Subject: 400 W servo motor for our positioning axes

We build small robots and indexing machines and need an AC servo motor with a keyed shaft and a built-in incremental encoder. We expect to take 20,000 a year.

It runs on our 200 V three-phase servo drive, which gives 2.6 A continuously and 7.7 A at peak. We need 400 W: 1.3 N m at 3000 rpm, 3.67 N m at peak, and a top speed of 5000 rpm. The encoder must give 10,000 counts a turn over a serial pair and draw no more than 200 mA at 5 V. No holding brake is needed.

The motor bolts to an aluminium plate, 250 mm square and 6 mm thick, in air of up to 40 °C. The flange is 60 mm square with a 50 h7 pilot, 3 mm high, and four M4 screws on a 70 mm circle, put in from the motor's side. The shaft is 14 h6, ends 30 mm from the mounting face, and has a 5 mm key and an M5 thread in its end. Belts and couplings load it with 245 N across, halfway along, and 98 N along it either way. The bearings should last 10,000 hours at 3000 rpm under both loads.

Behind the mounting face we have 110 mm. The body must stay within the 60 mm square, except on one side, where cable outlets may reach 50 mm from the axis. The motor rides on moving arms, so 1.35 kg is the limit. Two short flying leads must end in latched plugs of 4.14 mm pitch, four poles for power and earth, six for the encoder.

We need IP65 to IEC 60529, not counting the shaft opening and the plugs, and insulation class B (130 °C) to IEC 60034-1.

Our aim is a works cost of 65 euros, leads included. Processes and suppliers are up to you.

**Design reasoning**

**Torque inside a 60 mm square**

I start with the torque, because it sets the length. The stator can be 55 mm across, which leaves 2.5 mm of housing wall at the flats. I choose eight poles and twelve teeth with one coil on each tooth, since such coils have short end turns. Four coils of 58 turns in series make a phase of 232 turns. With a 31 mm bore and a 43 mm stack, the torque at 2.6 A is 3 × 0.866 × 0.966 × 232 × 0.043 m × 0.0155 m × 3.68 A, or 1.43 N m for each tesla in the gap. So 1.3 N m needs about 0.9 T.

Ferrite magnets would be cheaper, but they give about a third of that field. The stack would grow to nearly 130 mm, and the whole motor has 110. I take neodymium of grade N45SH, 2.5 mm thick in the middle, behind a magnetic gap of 0.5 mm. At about 1.24 T when hot they give 1.24 × 2.5 / 3.03 = 1.0 T. That makes 1.43 N m, a tenth more than you ask. The peak sets the length: with hot magnets a 39 mm stack would give 3.55 N m, 3 % short of 3.67, while 43 mm gives 3.55 × 43 / 39 = 3.91 N m.

The top speed follows from the same constant. At 5000 rpm (524 rad/s) and 0.55 N m/A, a phase induces 0.55 × 524 / 3 = 96 V, or 166 V between lines, which leaves 34 V for the winding's own drop.

Twelve teeth and eight poles cog every 15 degrees. I split the magnets into two rows and offset them by half of that, 7.5 degrees, so that the main ripple cancels.

A closed stator ring would be one stamping, but with these coils only the insulating film lies between neighbours, and a winding needle has no lane. I stamp single teeth, bond 86 sheets of 0.5 mm into each stack, wind it in the open, and close twelve stacks into a ring, tongue in groove.

**Holding the stator and getting its heat out**

Without drag, 1.3 N m takes 1.3 / 0.55 = 2.4 A. At 2.05 ohms a phase the copper then loses 3 × 2.4² × 2.05 = 35 W cold, and about 50 W hot. With the iron's 20 W, a drag of 20 / 314 = 0.06 N m, I reckon on some 70 W. It must reach the mounting plate through the housing, so I want aluminium there. The mass limit says the same: frame, flange and bracket come to about 0.24 kg, and iron would add almost 0.4 kg and break the 1.35 kg.

The frame has one section along its 68 mm. A casting with 1.5 degrees of draft would lose 1.8 mm on each side over that length, so I extrude it in 6063-T6, saw it and bore it. Corner recesses leave a way to the M4 mounting screws. The heated frame shrinks onto the stack with 0.09 mm. Warming by 90 K takes back 55 × 90 × 11.5e-6 = 0.057 mm, and bore tolerance takes more, so a 2 mm spring pin also keys the stack. Peak torque puts 3.67 / 0.0266 = 138 N on it; the pin is rated at 2.8 kN in double shear, so at half of that here, where it is cut once.

Polyester film 0.2 mm thick lines each coil side, and moulded insulators cover the tooth ends. A ring-shaped board on 24 pins joins the coils, which saves hand wiring. Epoxy then buries the live parts and carries heat to the frame. The price is that a burnt winding can't be repaired.

**Shaft and bearings**

The front bearing's middle lies 19 mm behind the side load, and the bearings are 72 mm apart. The front one carries 245 × 91 / 72 = 310 N. It is the fixed one: a steel retainer clamps its outer ring against the flange's shoulder, and a circlip holds the shaft. The rear bearing, a 6001, slides, because aluminium and steel grow differently.

Three nested wave washers push the rotor forward with 120 N. That is more than the 98 N of inward thrust, so at nominal size the rotor keeps its seat. Outward thrust adds to it: 218 N. For the front bearing the equivalent load is about 0.56 × 310 + 1.7 × 218 = 544 N. A 6002, rated near 5.6 kN, would last about 6,000 hours. A 6202, near 7.7 kN, lasts about 15,800, so I take that.

The shaft is C45, turned and ground. Its bending stress at the front bearing is 245 × 19 / 331 = 14 MPa, or 70 at a sharp groove, and C45 endures about 250 in reversed bending, so hub and bearings set its diameters, not strength. Two pressed and sintered cores carry the magnets. At 5000 rpm each 3.7 g magnet pulls with about 14 N, which the bond takes easily; a 0.15 mm glass-fibre band guards against a chip in the running gap of 0.35 mm.

**An encoder that borrows the motor's bearings**

An encoder with its own bearings and coupling is easier to fit, but costs two more bearings and uses most of the spare length. My preload already holds the shaft still, so the cost aim decides: I screw the disc's hub straight onto the shaft. The disc has 2500 lines, and four edges a line give 10,000 counts without interpolation. A shim sets the gap between disc and fixed mask to 0.25 mm. In exchange, the works must centre the disc under a microscope and set its angle with the board powered. An 8 mm hole in the main board lets the hub's turning tool and screw through; a film then closes it.

**Ends, outlets and seals**

At this volume dies pay, so the front flange and rear bracket are A380 castings. Each has its bearing seat and spigot turned in one clamping. Long tie rods would save threads, but they hold nothing until both ends are on. I use four M3 screws at each end, so that the magnetic rotor is guided in and secured with the flange before the rear closes.

Cover, cable clamp and power outlet are moulded in PBT-GF30. O-rings close both frame joints and the cover. Under the power outlet lies a flat gasket; two steel sleeves stop its squeeze at 0.2 mm, and a bead 0.15 mm high bites into it, since the parts can stray by as much as the squeeze. Each lead has a rubber bush and a crimped ferrule. The three phase cores go through a grommet to the connection ring. Earth has its own screw and a slack loop, so that it goes taut last. The encoder lead plugs into the main board.

**Building and opening it**

Wound teeth become a ring, the ring goes into the hot frame, and the phases are soldered before potting. The flange follows with bearing and rotor, then bracket, power outlet, encoder and cover. For service, four screws free the cover, and about 100 mm of loose wire behind it lets it lift off with its lead still clamped.

**Check against the request**

- Rated torque, 1.3 N m at 2.6 A: not shown, as 0.55 × 2.6 − 0.06 = 1.37 N m is only 5 % over, on an estimate; to be tested.
- Peak torque, 3.67 N m: not proven, 3.91 N m with hot magnets. That is 7 % over, but on an estimate, so the teeth's saturation must be calculated and the torque measured on a hot motor.
- 5000 rpm on 200 V: 166 V induced. Cold magnets, at about 1.35 T instead of 1.24 T, make that 181 V. The winding's drop on top must be worked out, and the top speed tested on a cold motor; past 200 V your drive would have to weaken the field.
- Bearing life: met for fatigue, about 15,800 hours against 10,000. Grease life in a hot motor is to be worked out and tested, and so is the washers' force, which exceeds the inward thrust by only 22 N; at 75 N/mm, 0.3 mm more room uses that up.
- Length: met, 102.6 mm over the rear label, of 110. Section: 60 mm as drawn, but ISO 2768-m allows 60.3, so flange, frame and rear bracket need 60 as their upper limit. Outlets: met, 42.7 mm from the axis, of 50.
- Mass: met by calculation, about 1.27 kg of 1.35.
- Flange, shaft, key, thread and plugs: met, with 50 h7, 70 mm circle, 14 h6, 5 mm, M5 and 4.14 mm pitch.
- Encoder: counts met, 2500 × 4 = 10,000. The serial pair and the 180 mA, of 200, can't be confirmed, as the serial and supply chips aren't in the model yet; they must be chosen and placed, and their currents added up.
- Class B on your plate at 40 °C: I estimate 109 to 125 °C in the winding at 2.4 A, at worst the full 85 K of rise that IEC 60034-1 allows by resistance. With drag, 1.3 N m takes 1.36 / 0.55 = 2.5 A, which makes 74 W of heat instead of 70, and at worst 40 + 85 × 74 / 70 = 130 °C, a miss by 5 K of rise; your drive's full 2.6 A, with 79 W, makes it 136 °C. So the stack must grow or shed its heat better; until that is worked out and tested, set the continuous limit to 2.4 A, for 1.26 N m. The frame may reach 109 °C, while nitrile seals are good for about 100, and PVC leads and many encoder parts for 105. So the seals, those of the bearings too, the bushes and the grommet are fluororubber, and the jackets, the encoder lead's cores, the LED and the detector are 125 °C grades, which cost more. Their temperature must be measured too. The encoder board's plug and socket miss this by 4 K, as they are rated for 105 °C. A latched 125 °C pair that fits in their place has still to be found, and the model doesn't have it. A frame that hot also burns at a touch, even for a while after a stop. The rear label carries the hot-surface sign, and wherever hands can reach the motor your machine needs a guard, far enough off to leave the cooling air free.
- IP65: to be tested, the power outlet's gasket first.
- Cost: not costed, so the 65 euros stay open until parts and labour are priced. Single-tooth winding, the extruded frame, cast ends and the encoder without bearings serve it.

One more weak spot: the power lead's ferrule meets a hard stop, but the encoder lead's is 8.6 mm wide under a 9 mm clamp hole, so only the squeezed bush holds it. That needs a narrower stop, which the model still lacks, and a pull test.

design.py (build123d, millimetres) builds the pieces and their assembly, and ends with product, the parts list, where each made piece names the folder of its shop programs. Its other words: bodies: what moves as one, the first standing still; joins: how the copies of a body hold; joints: a tree, each at 0 in the pose drawn; cables: drawn only; order: each copy with the way it comes from, and how far; show: about six seconds of the product at work; stands: false if it is held, hung or bolted down; mounted: what a wall, door or bench holds; in_place: wound, tied or threaded where it sits; yearly: how many are made in a year; spec: the ratings, loads, sizes and flows of such a product; drives: what moves each axis; tools: tool points with their payload; tolerances: datums, sizes and fits that matter, by piece. Part 1 of 3:

FILE: design.py
"""AC servo motor: 60 mm flange, 400 W, 200 V, 1.3 N m at 3000 rpm, with an optical encoder.

Round pieces are drawn about their z axis, which points to the rear, with y up.
A name that ends in _AT is a depth behind the flange's mounting face.
"""

import math
from itertools import pairwise

from build123d import *


# Body section, shared by the flange's collar, the frame and the rear bracket
SIDE = 60
RECESS = 19  # from the middle to the walls of the corner recesses, which clear the mounting screws
RECESS_R = 7
EDGE_R = 1.5
BODY_LENGTH = 102.5
LEAD_IN = 0.4
CAST_DRAFT = 1.5
CORE_DRAFT = 3
CAST_FILLET, CAST_EDGE = 1, 0.6
DRAFT = 1  # mouldings

M3, M3_CORE, M3_CLEAR = 3, 2.5, 3.4
M25, M25_CORE, M25_CLEAR = 2.5, 2.05, 2.8
M5, M5_CORE = 5, 4.2
DRILL_POINT = 140
WASHER_D, PLAIN_WASHER, SPRING_WASHER = 6, 0.5, 0.7  # captive washers of the M3 pan head screws, JIS B 1188
PAN_D, PAN_HEIGHT = 5.5, 2
CAP_D = 5.5
HEAD_ROOM = 6.6
TIE_X, TIE_Y = -16.5, 26.3  # one tie screw; the others follow at quarter turns
COVER_SCREW_X = 16
SUNK_D = 5.6  # head of the countersunk M2.5 screws, ISO 10642
TIE_SCREW, COVER_SCREW, BLOCK_SCREW, EARTH_SCREW = 12, 25, 10, 6  # lengths

# Front flange
FLANGE_T = 6.5
FLANGE_R = 4.5
FRAME_AT = 7.5
MOUNT_CIRCLE, MOUNT_HOLE = 70, 4.5
PILOT_D, PILOT_HEIGHT = 50, 3  # h7
SHAFT_OPENING = 28
TIE_POCKET = 3.3
SPIGOT_LENGTH, SPIGOT_PLAY, SPIGOT_WALL = 3.5, 0.02, 2
FRONT_BOSS_D, FRONT_RIB = 41, 6.5  # its four ribs take the retainer's screws
WEB_AT = 1.5  # floor of the cored ring in flange and bracket
RIB = 2

# Bearings: bore, outside, width, inner ring's outside, ball
FRONT_BEARING = (15, 35, 11, 21.4, 6)  # 6202, clamped by the retainer
REAR_BEARING = (12, 28, 8, 17.1, 4.8)  # 6001, slides under the wave washers
FRONT_BEARING_AT, REAR_BEARING_AT = -1.5, 72
RETAINER_AT = FRONT_BEARING_AT + FRONT_BEARING[2]
RETAINER_D, RETAINER_BORE, RETAINER_T = 49.6, 30.5, 2
RETAINER_SCREW_R, RETAINER_SCREW, RETAINER_THREAD, RETAINER_DRILL = 21, 8, 7, 8
RETAINER_NIP = 0.2  # the outer ring stands so far out of its boss
FRONT_BOSS_END = RETAINER_AT - RETAINER_NIP
WAVE_OD, WAVE_ID, WAVE_T, WAVE_HIGH, WAVE_FREE = 27.6, 23, 0.3, 1.4, 3
WAVES = 3  # nested, they give 120 N: more than the rated thrust of 98 N, so the rotor never leaves its seat
WAVE_ROOM = WAVE_HIGH + (WAVES - 1) * WAVE_T
SHAFT_CLIP_GROOVE, SHAFT_CLIP_T, SHAFT_CLIP_SLOT = 14.3, 1, 1.1  # DIN 471

# Frame
FRAME_LENGTH = 68
FLUTES, FLUTE_FROM, FLUTE_PITCH, FLUTE_WIDTH, FLUTE_DEPTH = 8, 11.8, 0.7, 0.6, 0.05  # fine bands along both sides
FRONT_REGISTER = 54  # its step to the stator's seat is the stack's shoulder
CORD, GLAND_DEPTH, GLAND_WIDTH = 1, 0.75, 1.6  # O-rings, squeezed by a quarter
GLAND_LEAD, GLAND_LEAD_ANGLE = 0.6, 25  # the mouth is wider than the O-ring
TIE_THREAD, TIE_DRILL = 9.5, 11.5
TIP_RELIEF = 2  # for the tips of the cover screws
WINDOW_AT, WINDOW_WIDTH, WINDOW_LENGTH = 71, 9, 4  # for the phase wires
GROMMET_GRIP, GROMMET_DEPTH, GROMMET_RIM = 0.1, 2.4, 1
PHASE_WIRE, PHASE_WIRE_PITCH, WIRE_BEND = 1.6, 2.4, 5
EARTH_X, EARTH_AT, EARTH_TURN = 11.8, 68.5, 155
EARTH_LOOP_X, EARTH_LOOP_AT = -7.6, 67.4  # 35 of slack, so that the earth goes taut last
TERMINAL_D, TERMINAL_HOLE, TERMINAL_T = 5.7, 3.2, 0.75  # crimped ring terminal, M3
BARREL_D, BARREL_FROM, BARREL_TO = 3.3, 4.2, 9

# Rear bracket
BRACKET_AT = FRAME_AT + FRAME_LENGTH
BRACKET_T = 4.5
BRACKET_LAND, LAND_STEP = 1, 0.3  # the cover sits on a raised land, the screws beside it
WIRE_NOTCH_WIDTH, WIRE_NOTCH_DEPTH = 17, 1.4  # in the spigot, over the phase wires
REAR_BOSS_D, REAR_BOSS_FRONT = 34, 5
COVER_SPIGOT_D, COVER_SPIGOT_BORE, COVER_SPIGOT_LENGTH, COVER_GLAND_FROM = 52.5, 47.5, 3.5, 0.6
COVER_CORD, COVER_GLAND_DEPTH, COVER_GLAND_WIDTH = 1.5, 1.2, 2  # a thicker O-ring, for a moulded bore
BRACKET_RIBS, BRACKET_RIB_TURN = 6, 30  # turned clear of the encoder's screws
BASE_REGISTER = 15  # centres the encoder
ENCODER_SCREW_R, ENCODER_PAD = 21.5, 5.5
BASE_SCREW_ANGLES = (115, 245)
BOARD_SCREW_ANGLES = (55, 180, 305)  # uneven, so that the encoder fits one way only

# Encoder cover
COVER_AT = BRACKET_AT + BRACKET_T
COVER_SIDE, COVER_RECESS, COVER_RECESS_R, COVER_EDGE_R = 59.7, 19, 7.8, 2.2
COVER_DRAFT = 0.55
COVER_RIM, COVER_RIM_R = 20.2, 1.2
COVER_DEPTH = BODY_LENGTH - COVER_AT
DOME_FLAT_R, DOME_R, DOME_START = 17.5, 27.5, 3
COVER_WALL, COVER_PLAY = 2.5, 0.3
COVER_SEAT, SPOT_FACE = 19.3, 6.8  # under the screws' washers
NOTCH_DEPTH = 4  # over the heads of the bracket's screws
TAB_LOW, TAB_LENGTH = 20.8, 4.8  # small pad in the recess beside each notch
LOBE_CORE, LOBE_CORE_X, LOBE_CORE_Y = 3.6, -15.6, 26
HOOD_WIDTH, HOOD_FOOT, HOOD_SLOPE = 21.4, 30.3, 25
HOOD_BACK, HOOD_BACK_SLOPE = 34.6, 29
HOOD_R = 0.6
HOOD_ROOM, HOOD_ROOM_FLOOR = 9.6, 31.8  # hollow behind the lead
HOOD_CORE, HOOD_CORE_Y = 2.8, 28  # cored from the rim, under the clamp screws
CLAMP_WIDTH, CLAMP_T, CLAMP_FROM = 21.2, 3.2, 1.5
LEAD_ON_SLOPE = 9.3  # from the hood's foot to the lead and the clamp screws
CLAMP_SCREW_X, CLAMP_SCREW_D, CLAMP_SCREW = 7.5, 2.2, 8
CLAMP_CLEAR, CLAMP_PILOT, CLAMP_PILOT_DEPTH = 2.5, 1.75, 6.4
ENCODER_LEAD, POWER_LEAD = 7, 7.5
FERRULE_WALL, FERRULE_LENGTH, FERRULE_BITE = 0.8, 3, 0.25
LEAD_HOLE, LEAD_HOLE_DEPTH, JACKET_DEPTH = 9, 13, 7.2
BUSH_WIDTH, BUSH_FROM, BUSH_TO, BUSH_T, BUSH_WALL, BUSH_NOSE = 12.4, 1.8, 16.1, 1.5, 1.25, 3.5
BUSH_SQUEEZE, BUSH_ROOM = 0.2, 0.3  # share of its thickness; room to bulge

# Power outlet block; its origin lies between the screws, y forward, z up
BLOCK_AT = 58.5
BLOCK_WIDTH, BLOCK_FRONT, BLOCK_REAR = 35.4, 12, 19.2
BLOCK_SKIRT, BLOCK_HEIGHT = 5.2, 11.9
BLOCK_TOP_WIDTH, BLOCK_TOP_REAR = 30, 11.5
BLOCK_R = 0.8
BLOCK_SCREW_X, BLOCK_SEAT = 13.5, 3.2
BLOCK_WALL, WELL_WALL = 2, 1.5
BLOCK_ROOM_REAR, BLOCK_GROOVE = 14.8, 1.4  # the inner rear wall presses the gasket on the frame
GASKET_T, GASKET_SQUEEZED, GASKET_LIP, GASKET_WEB = 1, 0.8, 0.5, 3
GASKET_HOLE, GASKET_PAD = 4.8, 5.2
BEAD_FROM, BEAD_WIDTH, BEAD_HEIGHT, BEAD_FLANK = 0.3, 0.9, 0.15, 45  # a sealing bead round the wire room bites into the gasket
LIMITER_D, LIMITER_GRIP, LIMITER_SLIT = 4.6, 0.04, 0.4  # the screws clamp two split steel sleeves, which set the gasket's squeeze
POWER_BUSH_WALL, POWER_BUSH_SQUEEZE, POWER_BUSH_LIP, POWER_BUSH_EARS = 1.3, 0.3, 1.5, 14
STOP_FROM = BLOCK_WALL + POWER_BUSH_LIP + LEAD_IN  # the ferrule's stop stands behind the bush's ears
STOP_TO, STOP_WIDTH, STOP_PLAY = STOP_FROM + BLOCK_WALL, 18, 0.2

# Labels
LABEL_T, LABEL_R = 0.1, 0.5
WARNING_LABEL, RATING_LABEL = (35, 12), (17.4, 23.4)
HOT_SIGN_X, HOT_SIGN_R, HOT_SIGN_LINE = -11, 6.4, 0.8
RATING_LABEL_AT, RATING_LABEL_Y = 89.5, -1.2

# Stator: twelve tooth stacks, wound one by one and then joined into a ring
SHEET, SHEETS = 0.5, 86
STACK_AT, STACK = 19, SHEET * SHEETS
STATOR_D, STATOR_SHRINK, STATOR_BORE = 55, 0.09, 31
TEETH, TOOTH, SLOT_MOUTH = 12, 4.4, 1.6
SHOE_BACK, YOKE_BACK = 16.2, 24.4  # the ends of the winding's window, along the tooth
TONGUE_D, TONGUE_R, TONGUE_PLAY = 1, 26.4, 0.04
STATOR_PIN, STATOR_PIN_LENGTH, STATOR_PIN_PLAY = 2, 6, 0.1  # clocks the stack and holds it when the hot frame slackens
STATOR_PIN_X, STATOR_PIN_Y, STATOR_PIN_AT = -7.1, 25, 55  # its tip, behind a tooth
LINER_T, LINER_R, LINER_PROUD = 0.2, 0.2, 2  # polyester film, class B
WIRE, TURNS = 0.53, 58  # 0.6 over the enamel, in layers of 13, 12, 13, 10, 7 and 3; 2.05 ohms a phase
COIL_FROM, COIL_TO = SHOE_BACK + LINER_T, YOKE_BACK - LINER_T
END_CAP_D, END_CAP_WIDTH, END_CAP_HEIGHT, SADDLE_R = 53.4, 10.6, 5.7, 0.5
FENCE_WIDTH, FENCE_HEIGHT = 6.4, 4.5  # keeps the coil out of the air gap
STANDOFF_D, STANDOFF = 1.6, 0.8
PIN_R, PIN_ANGLE, PIN_D, PIN_LENGTH, PIN_DEPTH, PIN_PLAY = 25.4, 4.5, 0.8, 6, 3, 0.05
RING_BORE, RING_T, RING_PIN_HOLE = 36.4, 1.6, 1
PHASE_PAD_R, PHASE_HOLE = 20, 1.3
PHASE_JOINT_D, PHASE_JOINT_HEIGHT = 2.3, 3.9  # the solder on both sides of the ring
RING_AT = STACK_AT + STACK + END_CAP_HEIGHT + STANDOFF
POTTING_AT, POTTING_END, POTTING_BORE, POTTING_REAR_BORE = 12, 71.6, 31.1, 35  # epoxy buries every live part and leads the heat to the frame
POTTING_PAD_WIDTH, POTTING_PAD_END = 15, 72.8  # over the phase wires
POTTING_WING_SPAN, POTTING_WING_R = 26, 24.5  # the pad widens over the outer joints, inside the bracket's spigot

# Rotor
POLES, SKEW = 8, 7.5  # the two rows of magnets are offset against cogging
CORE_D, CORE_BORE, CORE_GRIP = 25, 16, 0.04
CORE_RIB, CORE_RIB_HEIGHT = 0.8, 0.6
MAGNET_T, MAGNET_EDGE, MAGNET_PLAY = 2.5, 2, 0.1
WRAP_T = 0.15  # leaves a running gap of 0.35
BALANCE_D, BALANCE_T = 25, 3

# Shaft
SHAFT_D, SHAFT_OUT = 14, 30  # h6
SHOULDER_AT = -4.5  # the driven hub stops here, clear of the pilot
JOURNAL_LEAD, JOURNAL_LEAD_LENGTH = 0.1, 0.8  # a shallow lead-in leaves the shoulder square
COLLAR_D, REAR_SHOULDER_D = 19, 15
JOURNAL_GRIP = 0.01  # ground h5 from this size, the journals come within 0.001 of k5
RELIEF_WIDTH, RELIEF_DEPTH = 1, 0.2
STUB_D, STUB_PLAY, SHAFT_END_AT = 8, 0.01, 89
KEY, KEY_LENGTH, KEY_FROM_TIP, KEYWAY_DEPTH, KEY_GRIP = 5, 22.5, 1.5, 3, 0.02  # DIN 6885 section, keyway P9
TIP_THREAD, TIP_DRILL = 10, 13
STUB_THREAD, STUB_DRILL, HUB_SCREW = 8, 10, 8

# Encoder
BASE_AT = COVER_AT + COVER_SPIGOT_LENGTH
BASE_D, BASE_T, BASE_BORE, BASE_COLLAR, BASE_PLAY = 48.2, 2, 12.4, 1.6, 0.06
TRACK_R = 14.5  # 2500 lines
SENSOR_FROM, SENSOR_TO, SENSOR_WIDTH, SENSOR_T = 10.8, 23, 13, 0.8
SENSOR_PEG_X, SENSOR_PEG_Y, SENSOR_PEG, SENSOR_PEG_HOLE = 12.6, 4.9, 1.2, 1.4
DETECTOR, MASK = (6, 5, 1), (4, 4, 0.3)
MASK_GAP = 0.25
SHIM_D, SHIM_BORE, SHIM_T = 7.9, 4.05, 0.5  # DIN 988, 4 x 8, centred by the hub's bore; chosen from 0.1 to 1 after gauging from the mask to the shaft's end
HUB_SEAT_AT = SHAFT_END_AT + SHIM_T
DISC_D, DISC_T, DISC_PLAY = 35, 1, 0.2  # room to shift the disc until its track runs true
SENSOR_AT = BASE_AT + BASE_T
DISC_AT = SENSOR_AT + SENSOR_T + DETECTOR[2] + MASK[2] + MASK_GAP
HUB_SLEEVE, HUB_FLANGE, HUB_FLANGE_T, HUB_BOSS, HUB_FLOOR = 11, 19.5, 1.5, 13, 2
HUB_SLOT, HUB_SLOT_DEPTH = 1.5, 0.7  # a hollow two-pronged key turns the hub, and holds it while its screw is tightened
HEADER_X, HEADER_PINS, HEADER_PITCH, HEADER_PIN, HEADER_HOLE, HEADER_TAIL = 21, 8, 1.27, 0.4, 0.65, 0.8
HEADER_WIDTH, HEADER_BAR = 2.1, 1
SOCKET_HEIGHT, SOCKET_DEPTH, SOCKET_MATED, SOCKET_TAIL, SOCKET_HOLE, SOCKET_SLOT = 4.3, 4, 3.5, 2.3, 0.7, 3.2
SOCKET_MOUTH, SOCKET_MOUTH_DEPTH = 1, 0.5
DUST_RING_BORE, DUST_RING_WALL, DUST_RING_SKIRT, DUST_RING_HEIGHT = 48.4, 1.4, 1.3, 9.5
SHELF_FROM, SHELF_T, SHELF_WIDTH, HEADER_SLOT = 4.5, 1.4, 15, 2
LED_D, LED_FLANGE, LED_FLANGE_T, LED_HEIGHT, LED_PITCH, LED_HOLE, LED_TUBE = 3, 3.8, 1, 5.2, 2.54, 0.9, 5.6
BOARD_AT = SENSOR_AT + DUST_RING_HEIGHT
BOARD_D, BOARD_T = 50, 1
ACCESS_D, ACCESS_SEAL_D = 8, 11  # key and screw reach the hub through the working board
BASE_SCREW, BOARD_SCREW = 8, 18
BOARD_SOCKET, BOARD_SOCKET_X, BOARD_SOCKET_Y = (11.25, 6.1, 2), -7.3, 14.5  # Molex Pico-Lock, five poles, side entry
BOARD_PLUG, BOARD_PLUG_DEPTH, BOARD_PLUG_PITCH = (8.2, 6, 1.5), 4.5, 1.5
SIGNAL_WIRE, SIGNAL_PITCH, SIGNAL_BEND = 0.7, 1, 3
SERVICE_LOOP_R, SERVICE_LOOP_AT = 15.5, 98.6  # 100 of wire, so that the cover lifts off with its lead clamped

# Plugs at the ends of the leads: Mini-Universal MATE-N-LOK
PLUG_PITCH, PLUG_WALL, PLUG_BODY, PLUG_NOSE = 4.14, 0.8, 14, 9.7

QUARTERS = (0, 90, 180, 270)
ON_FLOOR = (Align.CENTER, Align.CENTER, Align.MIN)
HANGING = (Align.CENTER, Align.CENTER, Align.MAX)


def tan(degrees):
    return math.tan(math.radians(degrees))


def polar(radius, degrees):
    return radius * math.cos(math.radians(degrees)), radius * math.sin(math.radians(degrees))


def turned(x, y, degrees):
    c, s = polar(1, degrees)
    return x * c - y * s, x * s + y * c


TIE_HOLES = [turned(TIE_X, TIE_Y, a) for a in QUARTERS]
COVER_HOLES = [turned(COVER_SCREW_X, TIE_Y, a) for a in QUARTERS]
MOUNT_HOLES = [polar(MOUNT_CIRCLE / 2, a + 45) for a in QUARTERS]
RETAINER_HOLES = [polar(RETAINER_SCREW_R, a + 45) for a in QUARTERS]
BASE_HOLES = [polar(ENCODER_SCREW_R, a) for a in BASE_SCREW_ANGLES]
BOARD_HOLES = [polar(ENCODER_SCREW_R, a) for a in BOARD_SCREW_ANGLES]
HEADER_HOLES = [(HEADER_X, (k - (HEADER_PINS - 1) / 2) * HEADER_PITCH) for k in range(HEADER_PINS)]
SENSOR_PEGS = [(SENSOR_PEG_X, side * SENSOR_PEG_Y) for side in (-1, 1)]
TOOTH_PITCH = 360 / TEETH
STATOR_TURN = TOOTH_PITCH / 2  # puts a slot under the frame's window
TOOTH_ANGLES = [STATOR_TURN + k * TOOTH_PITCH for k in range(TEETH)]
PIN_HOLES = [polar(PIN_R, a + side * PIN_ANGLE) for a in TOOTH_ANGLES for side in (-1, 1)]
PHASE_ANGLES = [90 + k * TOOTH_PITCH for k in (1, 0, -1)]  # U, V, W: each joint lies over a slot, clear of the end turns
PHASE_WIRES_X = [k * PHASE_WIRE_PITCH for k in (-1, 0, 1)]
HOOD_FACE = Plane((0, HOOD_FOOT, 0), x_dir=(-1, 0, 0), z_dir=(0, *polar(1, -HOOD_SLOPE)))  # its y runs up the slope
HOOD_BACK_FACE = Plane((0, HOOD_BACK, COVER_DEPTH), x_dir=(-1, 0, 0), z_dir=(0, *polar(1, HOOD_BACK_SLOPE)))
BUSH_NECK = ENCODER_LEAD + 2 * BUSH_WALL * (1 - BUSH_SQUEEZE)


def half_section(*points):
    """Half of a round piece, as (radius, z) corners, ready to be revolved about z."""
    with BuildSketch(Plane.XZ) as section:
        with BuildLine():
            Polyline(*points, close=True)
        make_face()
    return section.sketch


def body_section(side=SIDE, recess=RECESS, recess_r=RECESS_R, edge_r=EDGE_R):
    """A square with a rounded recess at each corner."""
    with BuildSketch() as section:
        Rectangle(side, side)
        with GridLocations(side + 2 * recess, side + 2 * recess, 2, 2):
            RectangleRounded(side, side, recess_r, mode=Mode.SUBTRACT)
        fillet([v for v in section.vertices() if math.isclose(max(abs(v.X), abs(v.Y)), side / 2)], edge_r)
    return section.sketch


def tie_pockets():
    """Room for the heads of the tie screws, open to the sides."""
    with BuildSketch() as pockets:
        with PolarLocations(0, 4):
            with Locations((TIE_X, TIE_Y + HEAD_ROOM / 2)):
                SlotCenterToCenter(HEAD_ROOM, HEAD_ROOM, rotation=90)
    return pockets.sketch


def screw_corners():
    """Room for the heads of the bracket's screws, open to side and recess."""
    with BuildSketch() as corners:
        with PolarLocations(0, 4):
            with Locations((TIE_X - HEAD_ROOM / 2, TIE_Y + HEAD_ROOM / 2)):
                RectangleRounded(2 * HEAD_ROOM, 2 * HEAD_ROOM, HEAD_ROOM / 2)
    return corners.sketch


def tapped_hole(thread, core, tapped, drilled):
    """A blind thread with its tap drill, from z = 0 inward along +z."""
    point = core / 2 / tan(DRILL_POINT / 2)
    with BuildPart() as hole:
        revolve(half_section((0, 0), (thread / 2, 0), (thread / 2, tapped), (core / 2, tapped), (core / 2, drilled), (0, drilled + point)), Axis.Z)
    return hole.part


def cored_ring(inner, outer, floor, mouth, ribs, ribs_at, rib, rib_height):
    """The hollow between a bearing boss and the spigot, with draft, root fillets and ribs."""
    lean = abs(mouth - floor) * tan(CORE_DRAFT)
    with BuildPart() as hollow:
        revolve(half_section((inner + lean, floor), (outer - lean, floor), (outer, mouth), (inner, mouth)), Axis.Z)
        fillet([e for e in hollow.edges().filter_by(GeomType.CIRCLE) if math.isclose(e.arc_center.Z, floor)], CAST_FILLET)
        with BuildSketch(Plane.XY.offset(floor)) as webs:
            with PolarLocations((inner + outer) / 2, ribs, ribs_at):
                Rectangle(2 * (outer - inner), rib + 2 * rib_height * tan(CORE_DRAFT))
        extrude(webs.sketch, rib_height, dir=(0, 0, math.copysign(1, mouth - floor)), taper=CORE_DRAFT, mode=Mode.SUBTRACT)
    return hollow.part


# ---------------------------------------------------------------- housing


def make_front_flange():
    """Die casting; z = 0 is the mounting face."""
    spigot, spigot_end = (FRONT_REGISTER - SPIGOT_PLAY) / 2, FRAME_AT + SPIGOT_LENGTH
    seat, opening, recess, parting = FRONT_BEARING[1] / 2, SHAFT_OPENING / 2, spigot - SPIGOT_WALL, FLANGE_T - CAST_EDGE
    with BuildPart() as flange:
        with BuildSketch(Plane.XY.offset(parting)) as plate:
            RectangleRounded(SIDE, SIDE, FLANGE_R)
        extrude(amount=parting, dir=(0, 0, -1), taper=CAST_DRAFT)
        extrude(plate.sketch, CAST_EDGE)
        fillet(flange.faces().sort_by(Axis.Z)[-1].edges(), CAST_EDGE - 0.1)
        extrude(Pos(0, 0, parting) * body_section(), FRAME_AT - parting)
        extrude(Pos(0, 0, TIE_POCKET) * tie_pockets(), TIE_POCKET, dir=(0, 0, -1), taper=-CORE_DRAFT, mode=Mode.SUBTRACT)
        # pilot, spigot and bearing boss, with the retainer's recess
        revolve(half_section(
            (0, -PILOT_HEIGHT), (PILOT_D / 2 - LEAD_IN, -PILOT_HEIGHT), (PILOT_D / 2, LEAD_IN - PILOT_HEIGHT), (PILOT_D / 2, FRAME_AT),
            (spigot, FRAME_AT), (spigot, spigot_end - LEAD_IN), (spigot - LEAD_IN, spigot_end), (recess, spigot_end),
            (recess, FRONT_BOSS_END), (0, FRONT_BOSS_END)), Axis.Z)
        add(cored_ring(FRONT_BOSS_D / 2, recess, WEB_AT, FRONT_BOSS_END, len(RETAINER_HOLES), 45, FRONT_RIB, FRONT_BOSS_END - WEB_AT), mode=Mode.SUBTRACT)
        # the shaft's opening and the bearing seat H7
        revolve(half_section(
            (0, -PILOT_HEIGHT), (opening + LEAD_IN, -PILOT_HEIGHT), (opening, LEAD_IN - PILOT_HEIGHT), (opening, FRONT_BEARING_AT), (seat, FRONT_BEARING_AT),
            (seat, FRONT_BOSS_END - LEAD_IN), (seat + LEAD_IN, FRONT_BOSS_END), (0, FRONT_BOSS_END)), Axis.Z, mode=Mode.SUBTRACT)
        with Locations(*[Pos(x, y, FRONT_BOSS_END) * Rot(180, 0, 0) for x, y in RETAINER_HOLES]):
            add(tapped_hole(M25, M25_CORE, RETAINER_THREAD, RETAINER_DRILL), mode=Mode.SUBTRACT)
        with Locations(*MOUNT_HOLES):
            Hole(MOUNT_HOLE / 2)
        with Locations(*TIE_HOLES):
            Hole(M3_CLEAR / 2)
    return flange.part


def make_bearing_retainer():
    """Clamps the front bearing's outer ring, on which z = 0 lies."""
    with BuildPart() as retainer:
        Cylinder(RETAINER_D / 2, RETAINER_T, align=ON_FLOOR)
        Hole(RETAINER_BORE / 2)
        with Locations(*[(x, y, RETAINER_T) for x, y in RETAINER_HOLES]):
            CounterSinkHole(M25_CLEAR / 2, SUNK_D / 2, counter_sink_angle=90)
    return retainer.part


def frame_section():
    """The extruded profile, without its bore."""
    with BuildSketch() as section:
        add(body_section())
        with Locations(*[(x * SIDE / 2, y * (FLUTE_FROM + k * FLUTE_PITCH)) for x in (-1, 1) for y in (-1, 1) for k in range(FLUTES)]):
            Polygon((-FLUTE_DEPTH, 0), (0, -FLUTE_WIDTH / 2), (FLUTE_DEPTH, 0), (0, FLUTE_WIDTH / 2), mode=Mode.SUBTRACT)
    return section.sketch


def gland(register):
    """Corners of an O-ring's gland from the frame's end inward, with a lead-in for the ring and one for the register behind it."""
    r, floor, slope = register / 2, register / 2 + GLAND_DEPTH, tan(GLAND_LEAD_ANGLE)
    return [(floor + GLAND_LEAD * slope, 0), (floor, GLAND_LEAD), (floor, GLAND_WIDTH), (r + LEAD_IN * slope, GLAND_WIDTH), (r, GLAND_WIDTH + LEAD_IN)]


def frame_bore():
    """Corners of the frame's bore: O-ring gland, register, stator seat, O-ring gland."""
    shoulder = [(d / 2, STACK_AT - FRAME_AT) for d in (FRONT_REGISTER, STATOR_D)]
    return [*gland(FRONT_REGISTER), *shoulder, *[(r, FRAME_LENGTH - depth) for r, depth in gland(STATOR_D)[::-1]]]


FRAME_TOP_HOLES = [(-BLOCK_SCREW_X, BLOCK_AT - FRAME_AT), (BLOCK_SCREW_X, BLOCK_AT - FRAME_AT), (EARTH_X, EARTH_AT - FRAME_AT)]


def make_frame():
    """Extrusion; z = 0 is its front end."""
    top = Plane((0, SIDE / 2, 0), x_dir=(1, 0, 0), z_dir=(0, -1, 0))  # its y runs to the rear, its z into the wall
    with BuildPart() as frame:
        extrude(frame_section(), FRAME_LENGTH)
        revolve(half_section((0, 0), *frame_bore(), (0, FRAME_LENGTH)), Axis.Z, mode=Mode.SUBTRACT)
        with Locations(*TIE_HOLES, *[Pos(x, y, FRAME_LENGTH) * Rot(180, 0, 0) for x, y in TIE_HOLES]):
            add(tapped_hole(M3, M3_CORE, TIE_THREAD, TIE_DRILL), mode=Mode.SUBTRACT)
        with Locations(*[(x, y, FRAME_LENGTH) for x, y in COVER_HOLES]):
            Cylinder(M3_CLEAR / 2, TIP_RELIEF, align=HANGING, mode=Mode.SUBTRACT)
        with BuildSketch(top):
            with Locations((0, WINDOW_AT - FRAME_AT)):
                SlotOverall(WINDOW_WIDTH, WINDOW_LENGTH)
            with Locations(*FRAME_TOP_HOLES):
                Circle(M3 / 2)
            with Locations((STATOR_PIN_X, STATOR_PIN_AT - FRAME_AT)):
                Circle(STATOR_PIN / 2)
        extrude(amount=SIDE / 4, mode=Mode.SUBTRACT)
    return frame.part


def bracket_land():
    """The land that the cover sits on; it leaves room for the bracket's screws."""
    with BuildSketch() as land:
        add(body_section(COVER_SIDE, RECESS - LAND_STEP, RECESS_R + LAND_STEP, COVER_EDGE_R))
        add(screw_corners(), mode=Mode.SUBTRACT)
    return land.sketch


def wire_notch():
    """Keeps the bracket's spigot off the phase wires."""
    with BuildPart() as notch:
        with Locations((0, STATOR_D / 2, WIRE_NOTCH_DEPTH - SPIGOT_LENGTH)):
            Box(WIRE_NOTCH_WIDTH, 4 * SPIGOT_WALL, SPIGOT_LENGTH, align=HANGING)
    return notch.part


def make_rear_bracket():
    """Die casting; z = 0 lies on the frame."""
    spigot, boss, seat = (STATOR_D - SPIGOT_PLAY) / 2, REAR_BOSS_D / 2, REAR_BEARING[1] / 2
    ring, back = COVER_SPIGOT_D / 2, BRACKET_T + COVER_SPIGOT_LENGTH
    flank, groove = BRACKET_T + COVER_GLAND_FROM, (COVER_SPIGOT_D + COVER_PLAY) / 2 - COVER_GLAND_DEPTH
    floor = REAR_BEARING_AT + REAR_BEARING[2] + WAVE_ROOM - BRACKET_AT
    lean = COVER_SPIGOT_LENGTH * tan(CORE_DRAFT)
    with BuildPart() as bracket:
        extrude(body_section(), BRACKET_T - BRACKET_LAND, taper=CAST_DRAFT)
        fillet(bracket.faces().sort_by(Axis.Z)[-1].edges(), CAST_EDGE)
        extrude(Pos(0, 0, BRACKET_T) * bracket_land(), BRACKET_LAND + CAST_EDGE, dir=(0, 0, -1))
        # spigot for the frame and bearing boss
        revolve(half_section(
            (0, -REAR_BOSS_FRONT), (boss - (REAR_BOSS_FRONT - SPIGOT_LENGTH) * tan(CORE_DRAFT), -REAR_BOSS_FRONT), (boss, -SPIGOT_LENGTH),
            (spigot - LEAD_IN, -SPIGOT_LENGTH), (spigot, LEAD_IN - SPIGOT_LENGTH), (spigot, 0), (0, 0)), Axis.Z)
        add(cored_ring(boss, spigot - SPIGOT_WALL, WEB_AT, -SPIGOT_LENGTH, BRACKET_RIBS, BRACKET_RIB_TURN, RIB, (WEB_AT + SPIGOT_LENGTH) / 2), mode=Mode.SUBTRACT)
        add(wire_notch(), mode=Mode.SUBTRACT)
        # spigot for the cover with its O-ring groove, hub and pads for the encoder
        revolve(half_section(
            (COVER_SPIGOT_BORE / 2 - lean, BRACKET_T), (ring, BRACKET_T), (ring, flank), (groove, flank), (groove, flank + COVER_GLAND_WIDTH),
            (ring, flank + COVER_GLAND_WIDTH), (ring, back - LEAD_IN), (ring - LEAD_IN, back), (COVER_SPIGOT_BORE / 2, back)), Axis.Z)
        with BuildSketch(Plane.XY.offset(BRACKET_T)):
            Circle(boss - CAST_FILLET)
        extrude(amount=COVER_SPIGOT_LENGTH, taper=CORE_DRAFT)
        with BuildSketch(Plane.XY.offset(BRACKET_T)):
            with Locations(*BASE_HOLES, *BOARD_HOLES):
                Circle(ENCODER_PAD / 2 + 2 * lean)
        extrude(amount=COVER_SPIGOT_LENGTH, taper=CORE_DRAFT)
        fillet([e for e in bracket.edges() if math.isclose(e.center().Z, BRACKET_T) and math.hypot((e @ 0.5).X, (e @ 0.5).Y) < COVER_SPIGOT_BORE / 2], CAST_FILLET / 2)
        # bearing seat H7 and the encoder's register
        revolve(half_section(
            (0, -REAR_BOSS_FRONT), (seat + LEAD_IN, -REAR_BOSS_FRONT), (seat, LEAD_IN - REAR_BOSS_FRONT), (seat, floor), (BASE_REGISTER / 2, floor),
            (BASE_REGISTER / 2, back - LEAD_IN), (BASE_REGISTER / 2 + LEAD_IN, back), (0, back)), Axis.Z, mode=Mode.SUBTRACT)
        with Locations(*TIE_HOLES):
            Hole(M3_CLEAR / 2)
        with Locations(*COVER_HOLES):
            Hole(M3 / 2)
        with Locations(*BASE_HOLES, *BOARD_HOLES):
            Hole(M25 / 2)
    return bracket.part


def hood():
    """The raised outlet on the encoder cover, with a sloping face for the clamp."""
    with BuildPart() as block:
        with BuildSketch():
            with Locations((0, DOME_FLAT_R / 2)):
                Rectangle(HOOD_WIDTH, SIDE, align=(Align.CENTER, Align.MIN))
        extrude(amount=COVER_DEPTH, taper=COVER_DRAFT)
        split(bisect_by=HOOD_BACK_FACE, keep=Keep.BOTTOM)
        back = block.faces().sort_by(Axis.Z)[-1].edges() + block.faces().filter_by(HOOD_BACK_FACE)[0].edges()
        fillet([e for e in back if DOME_FLAT_R < e.center().Y and e.center().Z > 1], HOOD_R)
        split(bisect_by=HOOD_FACE, keep=Keep.BOTTOM)
    return block.part


def cover_room():
    """The inside of the encoder cover: it slips over the bracket's spigot and O-ring."""
    bore, roof = (COVER_SPIGOT_D + COVER_PLAY) / 2, COVER_DEPTH - COVER_WALL
    mouth, height = bore + COVER_GLAND_WIDTH / 2 * tan(DRAFT), COVER_RIM - COVER_WALL + 0.5
    eaves = (mouth - (height - LEAD_IN) * tan(DRAFT), height)
    with BuildPart() as room:
        with BuildSketch(Plane.XZ) as section:
            with BuildLine():
                Polyline(eaves, (mouth, LEAD_IN), (mouth + LEAD_IN, 0), (0, 0), (0, roof), (DOME_FLAT_R, roof))
                TangentArc((DOME_FLAT_R, roof), eaves, tangent=polar(1, -DOME_START))
            make_face()
            fillet(section.vertices().sort_by_distance((*eaves, 0))[0], COVER_RIM_R)
        revolve(axis=Axis.Z)
    return room.part


def hood_room():
    """The hollow in the hood, which opens under the clamp."""
    with BuildPart() as room:
        with BuildSketch(Plane.XY.offset(COVER_DEPTH - COVER_WALL)):
            with Locations((0, HOOD_ROOM_FLOOR)):
                RectangleRounded(HOOD_ROOM, COVER_DEPTH, HOOD_R, align=(Align.CENTER, Align.MIN))
        extrude(amount=COVER_DEPTH - COVER_WALL, dir=(0, 0, -1), taper=-DRAFT)
        split(bisect_by=HOOD_BACK_FACE.offset(-COVER_WALL), keep=Keep.BOTTOM)
    return room.part


def cover_notches():
    """Room for the heads of the bracket's screws at the cover's rim."""
    with BuildPart() as notches:
        extrude(Pos(0, 0, NOTCH_DEPTH) * screw_corners(), NOTCH_DEPTH, dir=(0, 0, -1), taper=-CORE_DRAFT)
    return notches.part


def make_encoder_cover(drilled=True):
    """Moulding; z = 0 is its rim."""
    with BuildPart() as cover:
        extrude(body_section(COVER_SIDE, COVER_RECESS, COVER_RECESS_R, COVER_EDGE_R), COVER_RIM, taper=COVER_DRAFT)
        fillet(cover.faces().sort_by(Axis.Z)[-1].edges(), COVER_RIM_R)
        with BuildSketch(Plane.XZ):
            with BuildLine():
                Polyline((DOME_R, COVER_RIM), (0, COVER_RIM), (0, COVER_DEPTH), (DOME_FLAT_R, COVER_DEPTH))
                TangentArc((DOME_FLAT_R, COVER_DEPTH), (DOME_R, COVER_RIM), tangent=polar(1, -DOME_START))
            make_face()
        revolve(axis=Axis.Z)
        add(hood())
        with BuildSketch():  # the pads in the recesses
            with PolarLocations(0, 4):
                with Locations((TIE_X, TAB_LOW)):
                    Rectangle(HEAD_ROOM, TIE_Y - HEAD_ROOM / 3 - TAB_LOW, align=(Align.MAX, Align.MIN))
            add(body_section(), mode=Mode.INTERSECT)
        extrude(amount=TAB_LENGTH, taper=DRAFT)
        add(cover_notches(), mode=Mode.SUBTRACT)
        with BuildSketch(Plane.XY.offset(NOTCH_DEPTH)):  # cored lobes behind the notches
            with PolarLocations(0, 4):
                with Locations((LOBE_CORE_X, LOBE_CORE_Y)):
                    Circle(LOBE_CORE / 2)
        extrude(amount=COVER_RIM - COVER_WALL - NOTCH_DEPTH, taper=DRAFT, mode=Mode.SUBTRACT)
        with BuildSketch():
            with Locations((-CLAMP_SCREW_X, HOOD_CORE_Y), (CLAMP_SCREW_X, HOOD_CORE_Y)):
                Circle(HOOD_CORE / 2)
        extrude(amount=COVER_DEPTH - COVER_WALL, taper=COVER_DRAFT, mode=Mode.SUBTRACT)
        add([cover_room(), hood_room()], mode=Mode.SUBTRACT)
        with Locations(*[(x, y, COVER_SEAT) for x, y in COVER_HOLES]):
            Cylinder(SPOT_FACE / 2, COVER_WALL, align=ON_FLOOR, mode=Mode.SUBTRACT)
            Cone(M3_CLEAR / 2 + COVER_SEAT * tan(COVER_DRAFT), M3_CLEAR / 2, COVER_SEAT, align=HANGING, mode=Mode.SUBTRACT)
        if drilled:
            with Locations(HOOD_FACE.location * Pos(0, LEAD_ON_SLOPE)):
                Cylinder(LEAD_HOLE / 2, LEAD_HOLE_DEPTH, align=HANGING, mode=Mode.SUBTRACT)
                with GridLocations(2 * CLAMP_SCREW_X, 0, 2, 1):
                    Cylinder(CLAMP_PILOT / 2, CLAMP_PILOT_DEPTH, align=HANGING, mode=Mode.SUBTRACT)
    return cover.part


def make_cable_clamp():
    """Moulding; z = 0 lies on the hood, y runs up the slope from the hood's foot."""
    back = Plane(HOOD_FACE.location.inverse() * HOOD_BACK_FACE.location)
    with BuildPart() as clamp:
        with BuildSketch():
            with Locations((0, CLAMP_FROM)):
                RectangleRounded(CLAMP_WIDTH, COVER_DEPTH, 2 * HOOD_R, align=(Align.CENTER, Align.MIN))
        extrude(amount=CLAMP_T, taper=DRAFT)
        split(bisect_by=back, keep=Keep.BOTTOM)
        fillet([e for e in clamp.edges() if e.center().Z > CLAMP_T - 0.01 or e.center().Y > LEAD_ON_SLOPE and 1 < e.center().Z], HOOD_R)
        with BuildSketch():  # recess for the bush's flange
            RectangleRounded(BUSH_WIDTH + 2 * BUSH_ROOM, 2 * (BUSH_TO + BUSH_ROOM), 2 * HOOD_R)
        extrude(amount=BUSH_T * (1 - BUSH_SQUEEZE), taper=DRAFT, mode=Mode.SUBTRACT)
        with Locations((0, LEAD_ON_SLOPE)):
            Cone(BUSH_NECK / 2 + CLAMP_T * tan(DRAFT), BUSH_NECK / 2, CLAMP_T, align=ON_FLOOR, mode=Mode.SUBTRACT)
            with GridLocations(2 * CLAMP_SCREW_X, 0, 2, 1):
                Hole(CLAMP_CLEAR / 2)
    return clamp.part


def make_encoder_bush():
    """Rubber, drawn free: the clamp presses its flange on the hood; clamp and hood squeeze neck and nose onto the lead. Same origin as the clamp."""
    with BuildPart() as bush:
        with BuildSketch():
            with Locations((0, BUSH_FROM)):
                RectangleRounded(BUSH_WIDTH, BUSH_TO - BUSH_FROM, 2 * HOOD_R, align=(Align.CENTER, Align.MIN))
        extrude(amount=BUSH_T)
        with Locations((0, LEAD_ON_SLOPE)):
            Cylinder(ENCODER_LEAD / 2 + BUSH_WALL, CLAMP_T, align=ON_FLOOR)
            Cylinder(ENCODER_LEAD / 2 + BUSH_WALL, BUSH_NOSE, align=HANGING)
            chamfer(bush.faces().sort_by(Axis.Z)[0].edges(), LEAD_IN)
            Hole(ENCODER_LEAD / 2)
    return bush.part


def block_plan(height, width, front, rear):
    with BuildSketch(Plane.XY.offset(height)) as plan:
        with Locations((0, (front - rear) / 2)):
            Rectangle(width, front + rear)
    return plan.sketch


def power_bush_section(half_width):
    """An arch round the power lead that stands on the gasket."""
    with BuildSketch() as section:
        with Locations((0, BLOCK_SKIRT)):
            Circle(half_width)
        Polygon((-half_width - BLOCK_SKIRT * tan(CORE_DRAFT), 0), (half_width + BLOCK_SKIRT * tan(CORE_DRAFT), 0), (half_width, BLOCK_SKIRT), (-half_width, BLOCK_SKIRT), align=None)
        split(bisect_by=Plane.ZX)
    return section.sketch


def sealing_bead():
    """Under the block's foot, round the wire room from one side of the bush to the other; the screw wells stay outside it."""
    arch = power_bush_section(POWER_LEAD / 2 + POWER_BUSH_WALL - POWER_BUSH_SQUEEZE).bounding_box().size.X
    with BuildSketch() as room:
        add(block_plan(0, BLOCK_WIDTH - 2 * BLOCK_WALL, BLOCK_FRONT - BLOCK_WALL, BLOCK_ROOM_REAR))
        with GridLocations(2 * BLOCK_SCREW_X + HEAD_ROOM, 0, 2, 1):
            SlotCenterToCenter(HEAD_ROOM, HEAD_ROOM + 2 * WELL_WALL, mode=Mode.SUBTRACT)
    with BuildPart() as bead:
        with BuildSketch():
            offset(room.sketch, BEAD_FROM + BEAD_WIDTH, mode=Mode.ADD)
            offset(room.sketch, BEAD_FROM, mode=Mode.SUBTRACT)
        extrude(amount=BEAD_HEIGHT, dir=(0, 0, -1), taper=BEAD_FLANK)
        Box(arch, BLOCK_FRONT, BEAD_HEIGHT, align=(Align.CENTER, Align.MIN, Align.MAX), mode=Mode.SUBTRACT)
    return bead.part


def make_power_block():
    """Moulding; z = 0 lies on the gasket."""
    lean, top_lean, wall = BLOCK_SKIRT * tan(DRAFT), BLOCK_HEIGHT * tan(DRAFT), BLOCK_WALL
    with BuildPart() as block:
        loft([block_plan(0, BLOCK_WIDTH, BLOCK_FRONT, BLOCK_REAR),
              block_plan(BLOCK_SKIRT, BLOCK_WIDTH - 2 * lean, BLOCK_FRONT - lean, BLOCK_REAR - lean),
              block_plan(BLOCK_HEIGHT, BLOCK_TOP_WIDTH, BLOCK_FRONT - top_lean, BLOCK_TOP_REAR)], ruled=True)
        fillet([e for e in block.edges() if e.center().Z > 1 and not math.isclose(e.center().Z, BLOCK_SKIRT)], BLOCK_R)
        with BuildPart(mode=Mode.SUBTRACT):  # the room for the wires, round the screw wells
            loft([block_plan(0, BLOCK_WIDTH - 2 * wall, BLOCK_FRONT - wall, BLOCK_ROOM_REAR),
                  block_plan(BLOCK_SKIRT, BLOCK_WIDTH - 2 * (wall + lean), BLOCK_FRONT - wall - lean, BLOCK_ROOM_REAR - lean),
                  block_plan(BLOCK_HEIGHT - wall, BLOCK_TOP_WIDTH - 1.5 * wall, BLOCK_FRONT - wall - top_lean, BLOCK_TOP_REAR - wall / 2)], ruled=True)
            with BuildSketch():
                with GridLocations(2 * BLOCK_SCREW_X + HEAD_ROOM, 0, 2, 1):
                    SlotCenterToCenter(HEAD_ROOM, HEAD_ROOM + 2 * WELL_WALL)
            extrude(amount=BLOCK_HEIGHT, taper=-DRAFT, mode=Mode.SUBTRACT)
        with BuildSketch():
            with Locations((0, -(BLOCK_REAR + BLOCK_ROOM_REAR) / 2)):
                SlotOverall(BLOCK_WIDTH - 2 * wall, BLOCK_GROOVE)
        extrude(amount=BLOCK_SKIRT - 1, taper=DRAFT, mode=Mode.SUBTRACT)
        with BuildSketch(Plane.XY.offset(BLOCK_SKIRT)):  # the screw wells
            with GridLocations(2 * BLOCK_SCREW_X + HEAD_ROOM, 0, 2, 1):
                SlotCenterToCenter(HEAD_ROOM, HEAD_ROOM)
        extrude(amount=BLOCK_HEIGHT, taper=-DRAFT, mode=Mode.SUBTRACT)
        with Locations(*[(side * BLOCK_SCREW_X, 0, BLOCK_SEAT) for side in (-1, 1)]):
            Cylinder(HEAD_ROOM / 2 - 0.1, BLOCK_SKIRT - BLOCK_SEAT, align=ON_FLOOR, mode=Mode.SUBTRACT)
            Hole((LIMITER_D - LIMITER_GRIP) / 2)
        add(sealing_bead())
        extrude(Plane.XZ.offset(-BLOCK_FRONT) * power_bush_section(POWER_LEAD / 2 + POWER_BUSH_WALL - POWER_BUSH_SQUEEZE), STOP_FROM, dir=(0, -1, 0), mode=Mode.SUBTRACT)
        with BuildSketch():  # the ferrule's stop straddles the lead
            with Locations((0, BLOCK_FRONT - STOP_TO)):
                Rectangle(STOP_WIDTH, wall, align=(Align.CENTER, Align.MIN))
        extrude(amount=BLOCK_HEIGHT - wall / 2, taper=-DRAFT)
        extrude(Plane.XZ.offset(wall - BLOCK_FRONT) * power_bush_section((POWER_LEAD + STOP_PLAY) / 2), STOP_TO, dir=(0, -1, 0), mode=Mode.SUBTRACT)
    return block.part


def make_power_bush():
    """Rubber, drawn free: the block's arch squeezes it onto the lead. z runs inward from the inside of the block's front wall, y up."""
    with BuildPart() as bush:
        extrude(power_bush_section(POWER_LEAD / 2 + POWER_BUSH_WALL), BLOCK_WALL + POWER_BUSH_LIP, dir=(0, 0, -1))
        with BuildSketch():  # ears behind the wall keep it in place
            Rectangle(POWER_BUSH_EARS, BLOCK_SKIRT + POWER_LEAD / 4, align=(Align.CENTER, Align.MIN))
            add(power_bush_section(POWER_LEAD / 2 + POWER_BUSH_WALL))
        extrude(amount=POWER_BUSH_LIP)
        with Locations((0, BLOCK_SKIRT)):
            Hole(POWER_LEAD / 2)
    return bush.part


def make_block_sleeve():
    """Split compression limiter, as it sits sprung into its hole."""
    height = GASKET_SQUEEZED + BLOCK_SEAT
    with BuildPart() as sleeve:
        Cylinder(LIMITER_D / 2, height, align=ON_FLOOR)
        chamfer(sleeve.edges().filter_by(GeomType.CIRCLE), LEAD_IN / 4)
        Hole(M3_CLEAR / 2)
        Box(LIMITER_D, LIMITER_SLIT, height, align=(Align.MIN, Align.CENTER, Align.MIN), mode=Mode.SUBTRACT)
    return sleeve.part


def lead_ferrule(lead):
    """As crimped: the middle of the sleeve is pressed into the lead's jacket."""
    bore, outside, third = lead / 2, lead / 2 + FERRULE_WALL, FERRULE_LENGTH / 3
    waist = lambda r: [(r, 0), (r, third / 2), (r - FERRULE_BITE, third), (r - FERRULE_BITE, 2 * third), (r, FERRULE_LENGTH - third / 2), (r, FERRULE_LENGTH)]
    with BuildPart() as ferrule:
        revolve(half_section(*waist(outside), *waist(bore)[::-1]), Axis.Z)
    return ferrule.part


def make_block_gasket():
    """Cut from soft sheet, drawn free; same x and y as the block, whose two sleeves pass through it."""
    width, front, rear = BLOCK_WIDTH + 2 * GASKET_LIP, BLOCK_FRONT + GASKET_LIP, BLOCK_REAR + GASKET_LIP
    sill = BLOCK_FRONT - STOP_TO - LEAD_IN
    with BuildPart() as gasket:
        with BuildSketch():
            with Locations((0, (front - rear) / 2)):
                RectangleRounded(width, front + rear, BLOCK_R + GASKET_LIP)
            with BuildSketch(mode=Mode.SUBTRACT) as opening:
                with Locations((0, (sill - BLOCK_ROOM_REAR) / 2)):
                    Rectangle(width - 2 * GASKET_WEB, sill + BLOCK_ROOM_REAR)
                with Locations(*[(side * (BLOCK_SCREW_X + GASKET_PAD), GASKET_PAD) for side in (-1, 1)]):
                    RectangleRounded(4 * GASKET_PAD, 4 * GASKET_PAD, GASKET_PAD, mode=Mode.SUBTRACT)
                fillet([v for v in opening.vertices() if abs(v.X) > BLOCK_SCREW_X + 1 or v.Y > 1], BLOCK_R)
            with GridLocations(2 * BLOCK_SCREW_X, 0, 2, 1):
                Circle(GASKET_HOLE / 2, mode=Mode.SUBTRACT)
        extrude(amount=GASKET_T)
    return gasket.part


def make_wire_grommet():
    """Rubber, drawn free: plugs the frame's window round the phase wires. z = 0 lies on the frame; its rim stops short of the block's rear wall."""
    width, length = WINDOW_WIDTH + 2 * GROMMET_GRIP, WINDOW_LENGTH + 2 * GROMMET_GRIP
    with BuildPart() as grommet:
        with BuildSketch():
            SlotOverall(width, length)
        extrude(amount=-GROMMET_DEPTH)
        with BuildSketch():
            with Locations((0, GROMMET_RIM / 2)):
                RectangleRounded(WINDOW_WIDTH + 2 * GROMMET_RIM, length + GROMMET_RIM, length / 2)
        extrude(amount=GROMMET_RIM)
        with Locations(*[(x, 0) for x in PHASE_WIRES_X]):
            Hole(PHASE_WIRE / 2)
    return grommet.part


def label(size):
    with BuildPart() as film:
        with BuildSketch():
            RectangleRounded(*size, LABEL_R)
        extrude(amount=LABEL_T)
    return film.part


def make_warning_label():
    """Its printed hot-surface sign is drawn as shallow lines: heat that rises from a plate, in a triangle."""
    with BuildPart() as film:
        add(label(WARNING_LABEL))
        with BuildSketch(Plane.XY.offset(LABEL_T / 2)):
            with Locations((HOT_SIGN_X, -HOT_SIGN_R / 4)):
                Polygon(*[polar(HOT_SIGN_R, a) for a in (90, 210, 330)], align=None)
                Polygon(*[polar(HOT_SIGN_R - 2 * HOT_SIGN_LINE, a) for a in (90, 210, 330)], align=None, mode=Mode.SUBTRACT)
                with GridLocations(1.5 * HOT_SIGN_LINE, 0, 3, 1):
                    Rectangle(HOT_SIGN_LINE / 2, 2.5 * HOT_SIGN_LINE)
                with Locations((0, -2 * HOT_SIGN_LINE)):
                    Rectangle(5 * HOT_SIGN_LINE, HOT_SIGN_LINE / 2)
        extrude(amount=LABEL_T, mode=Mode.SUBTRACT)
    return film.part


def make_rating_label():
    return label(RATING_LABEL)


# ---------------------------------------------------------------- stator


def slot_side(x, inset):
    """The point over x that lies inset short of the slot's middle, beside the tooth on +x."""
    return x, x * tan(TOOTH_PITCH / 2) - inset / polar(1, TOOTH_PITCH / 2)[0]


def stator_notch():
    """Corners of the notch for the stator's pin, which stands upright in the motor behind the first tooth past the top."""
    half, floor = (STATOR_PIN + STATOR_PIN_PLAY) / 2, STATOR_PIN_Y - STATOR_PIN_PLAY
    return [turned(STATOR_PIN_X + x, y, -90 - STATOR_TURN) for x, y in ((-half, floor), (half, floor), (half, STATOR_D / 2), (-half, STATOR_D / 2))]

def tooth_section():
    """A tooth along +x with its shoe and a twelfth of the yoke."""
    half = TOOTH_PITCH / 2
    with BuildSketch() as section:
        Circle((STATOR_D + STATOR_SHRINK) / 2)
        Circle(STATOR_BORE / 2, mode=Mode.SUBTRACT)
        Polygon((0, 0), polar(STATOR_D, -half), polar(STATOR_D, half), align=None, mode=Mode.INTERSECT)
        with Locations(*[((SHOE_BACK + YOKE_BACK) / 2, side * 1.5 * TOOTH) for side in (-1, 1)]):
            RectangleRounded(YOKE_BACK - SHOE_BACK, 2 * TOOTH, LINER_R + LINER_T, mode=Mode.SUBTRACT)
        with Locations(Rot(0, 0, -half), Rot(0, 0, half)):
            Rectangle(SHOE_BACK + SLOT_MOUTH, SLOT_MOUTH, align=(Align.MIN, Align.CENTER), mode=Mode.SUBTRACT)
    return section.sketch


def make_stator_lamination():
    """One tooth, along +x; its tongue lies in the next one's groove."""
    with BuildPart() as lamination:
        with BuildSketch():
            add(tooth_section())
            with Locations(polar(TONGUE_R, TOOTH_PITCH / 2)):
                Circle(TONGUE_D / 2)
            with Locations(polar(TONGUE_R, -TOOTH_PITCH / 2)):
                Circle((TONGUE_D + TONGUE_PLAY) / 2, mode=Mode.SUBTRACT)
            Polygon(*stator_notch(), align=None, mode=Mode.SUBTRACT)
        extrude(amount=SHEET)
    return lamination.part


def liner_path():
    """Corners of the film's middle: along the shoe, the tooth's flank and the yoke, and back down the slot's middle."""
    half = LINER_T / 2
    shoe, yoke, flank = SHOE_BACK + half, YOKE_BACK - half, TOOTH / 2 + half
    return [slot_side(shoe, 1.5 * LINER_T), (shoe, flank), (yoke, flank), slot_side(yoke, half), slot_side(SHOE_BACK - LINER_T, half)]


def make_slot_liner():
    """Wraps one side of a coil; z = 0 is the stack's middle. Its last leaf stands open for winding, and then parts the phases."""
    with BuildPart() as liner:
        with BuildSketch():
            with BuildLine():
                FilletPolyline(*liner_path(), radius=LINER_R + LINER_T / 2)
            trace(line_width=LINER_T)
        extrude(amount=STACK / 2 + LINER_PROUD, both=True)
    return liner.part


def end_cap_walls(lap):
    """The fence on the shoe and the wall on the yoke; they lap so far over the liners."""
    with BuildSketch() as walls:
        Rectangle(SHOE_BACK + lap, FENCE_WIDTH, align=(Align.MIN, Align.CENTER))
        with Locations((YOKE_BACK - lap, 0)):
            Rectangle(TOOTH, END_CAP_WIDTH, align=(Align.MIN, Align.CENTER))
        Circle(END_CAP_D / 2, mode=Mode.INTERSECT)
        Circle(STATOR_BORE / 2, mode=Mode.SUBTRACT)
    return walls.sketch


def make_end_insulator():
    """Moulding; z = 0 lies on the end of a tooth stack. Its foot sits between the two liners, and its rounded saddle laps over their ends."""
    with BuildPart() as cap:
        with BuildSketch():
            add(end_cap_walls(0))
            with Locations((SHOE_BACK, 0)):
                Rectangle(YOKE_BACK - SHOE_BACK, TOOTH, align=(Align.MIN, Align.CENTER))
        extrude(amount=LINER_PROUD)
        fence, wall = (Pos(0, 0, LINER_PROUD) * end_cap_walls(LINER_T)).faces().sort_by(Axis.X)
        extrude(fence, FENCE_HEIGHT - LINER_PROUD)
        extrude(wall, END_CAP_HEIGHT - LINER_PROUD, taper=DRAFT)
        with BuildSketch(Plane((SHOE_BACK, 0, LINER_PROUD), x_dir=(0, 1, 0), z_dir=(1, 0, 0))):
            SlotOverall(TOOTH + 2 * LINER_T, 2 * SADDLE_R)
            split(bisect_by=Plane.ZX)
        extrude(amount=YOKE_BACK - SHOE_BACK)
        with Locations((PIN_R, 0, END_CAP_HEIGHT)):
            Cylinder(STANDOFF_D / 2, STANDOFF, align=ON_FLOOR)
        with Locations(*[(*polar(PIN_R, side * PIN_ANGLE), END_CAP_HEIGHT) for side in (-1, 1)]):
            Cylinder((PIN_D + PIN_PLAY) / 2, PIN_DEPTH, align=HANGING, mode=Mode.SUBTRACT)
    return cap.part


def make_stator_pin():
    """Slotted spring pin, ISO 8752, as it sits in its hole; it runs down from z = 0, with its slot in the line of the load."""
    wall, taper, slot = 0.4, 0.45, 0.24
    with BuildPart() as pin:
        Cylinder(STATOR_PIN / 2, STATOR_PIN_LENGTH, align=HANGING)
        chamfer(pin.edges().filter_by(GeomType.CIRCLE), taper, wall / 2)
        Hole(STATOR_PIN / 2 - wall)
        Box(STATOR_PIN, slot, STATOR_PIN_LENGTH, align=(Align.MIN, Align.CENTER, Align.MAX), mode=Mode.SUBTRACT)
    return pin.part


def make_coil():
    """Wound round the tooth on +x; z = 0 is the stack's middle. Both ends are wrapped round their pins."""
    flank = TOOTH / 2 + LINER_T
    with BuildPart() as coil:
        with BuildSketch(Plane.YZ.offset(COIL_FROM), mode=Mode.PRIVATE) as eye:
            RectangleRounded(2 * flank, STACK + 2 * (LINER_PROUD + SADDLE_R), SADDLE_R)
        with BuildSketch() as side:
            Polygon((COIL_FROM, flank), (COIL_TO, flank), slot_side(COIL_TO, LINER_T), slot_side(COIL_FROM, LINER_T), align=None)
            fillet(side.vertices(), LINER_R)
        sweep(path=eye.sketch.faces()[0].outer_wire())
        with BuildSketch(Plane.XY.offset(STACK / 2 + END_CAP_HEIGHT)):
            with Locations(*[polar(PIN_R, way * PIN_ANGLE) for way in (-1, 1)]):
                Circle(PIN_D / 2 + WIRE)
                Rectangle(PIN_R - COIL_TO + 2 * WIRE, WIRE, align=(Align.MAX, Align.CENTER))
                Circle(PIN_D / 2, mode=Mode.SUBTRACT)
        extrude(amount=WIRE)
    return coil.part


def make_terminal_pin():
    with BuildPart() as pin:
        Cylinder(PIN_D / 2, PIN_LENGTH, align=ON_FLOOR)
        chamfer(pin.edges().filter_by(GeomType.CIRCLE), PIN_D / 5)
    return pin.part


def make_connection_ring():
    """The board that chains four coils to a phase and forms the star point."""
    with BuildPart() as board:
        with BuildSketch():
            Circle(END_CAP_D / 2)
            Circle(RING_BORE / 2, mode=Mode.SUBTRACT)
            with Locations(*PIN_HOLES):
                Circle(RING_PIN_HOLE / 2, mode=Mode.SUBTRACT)
            with Locations(*[polar(PHASE_PAD_R, a) for a in PHASE_ANGLES]):
                Circle(PHASE_HOLE / 2, mode=Mode.SUBTRACT)
        extrude(amount=RING_T)
    return board.part


def phase_wire_way(x, pad_angle):
    """Corners of a phase wire on the connection ring, from the grommet to its pad; the outer two bend round the terminal pins."""
    side, knee = x / PHASE_WIRE_PITCH, STATOR_D / 2 - 1
    bend = [(x + side * (WIRE_BEND - across), knee - down) for across, down in (polar(WIRE_BEND, a) for a in (0, 22.5, 45)) if side]
    return [(x, SIDE / 2), *bend, polar(PHASE_PAD_R, pad_angle)]
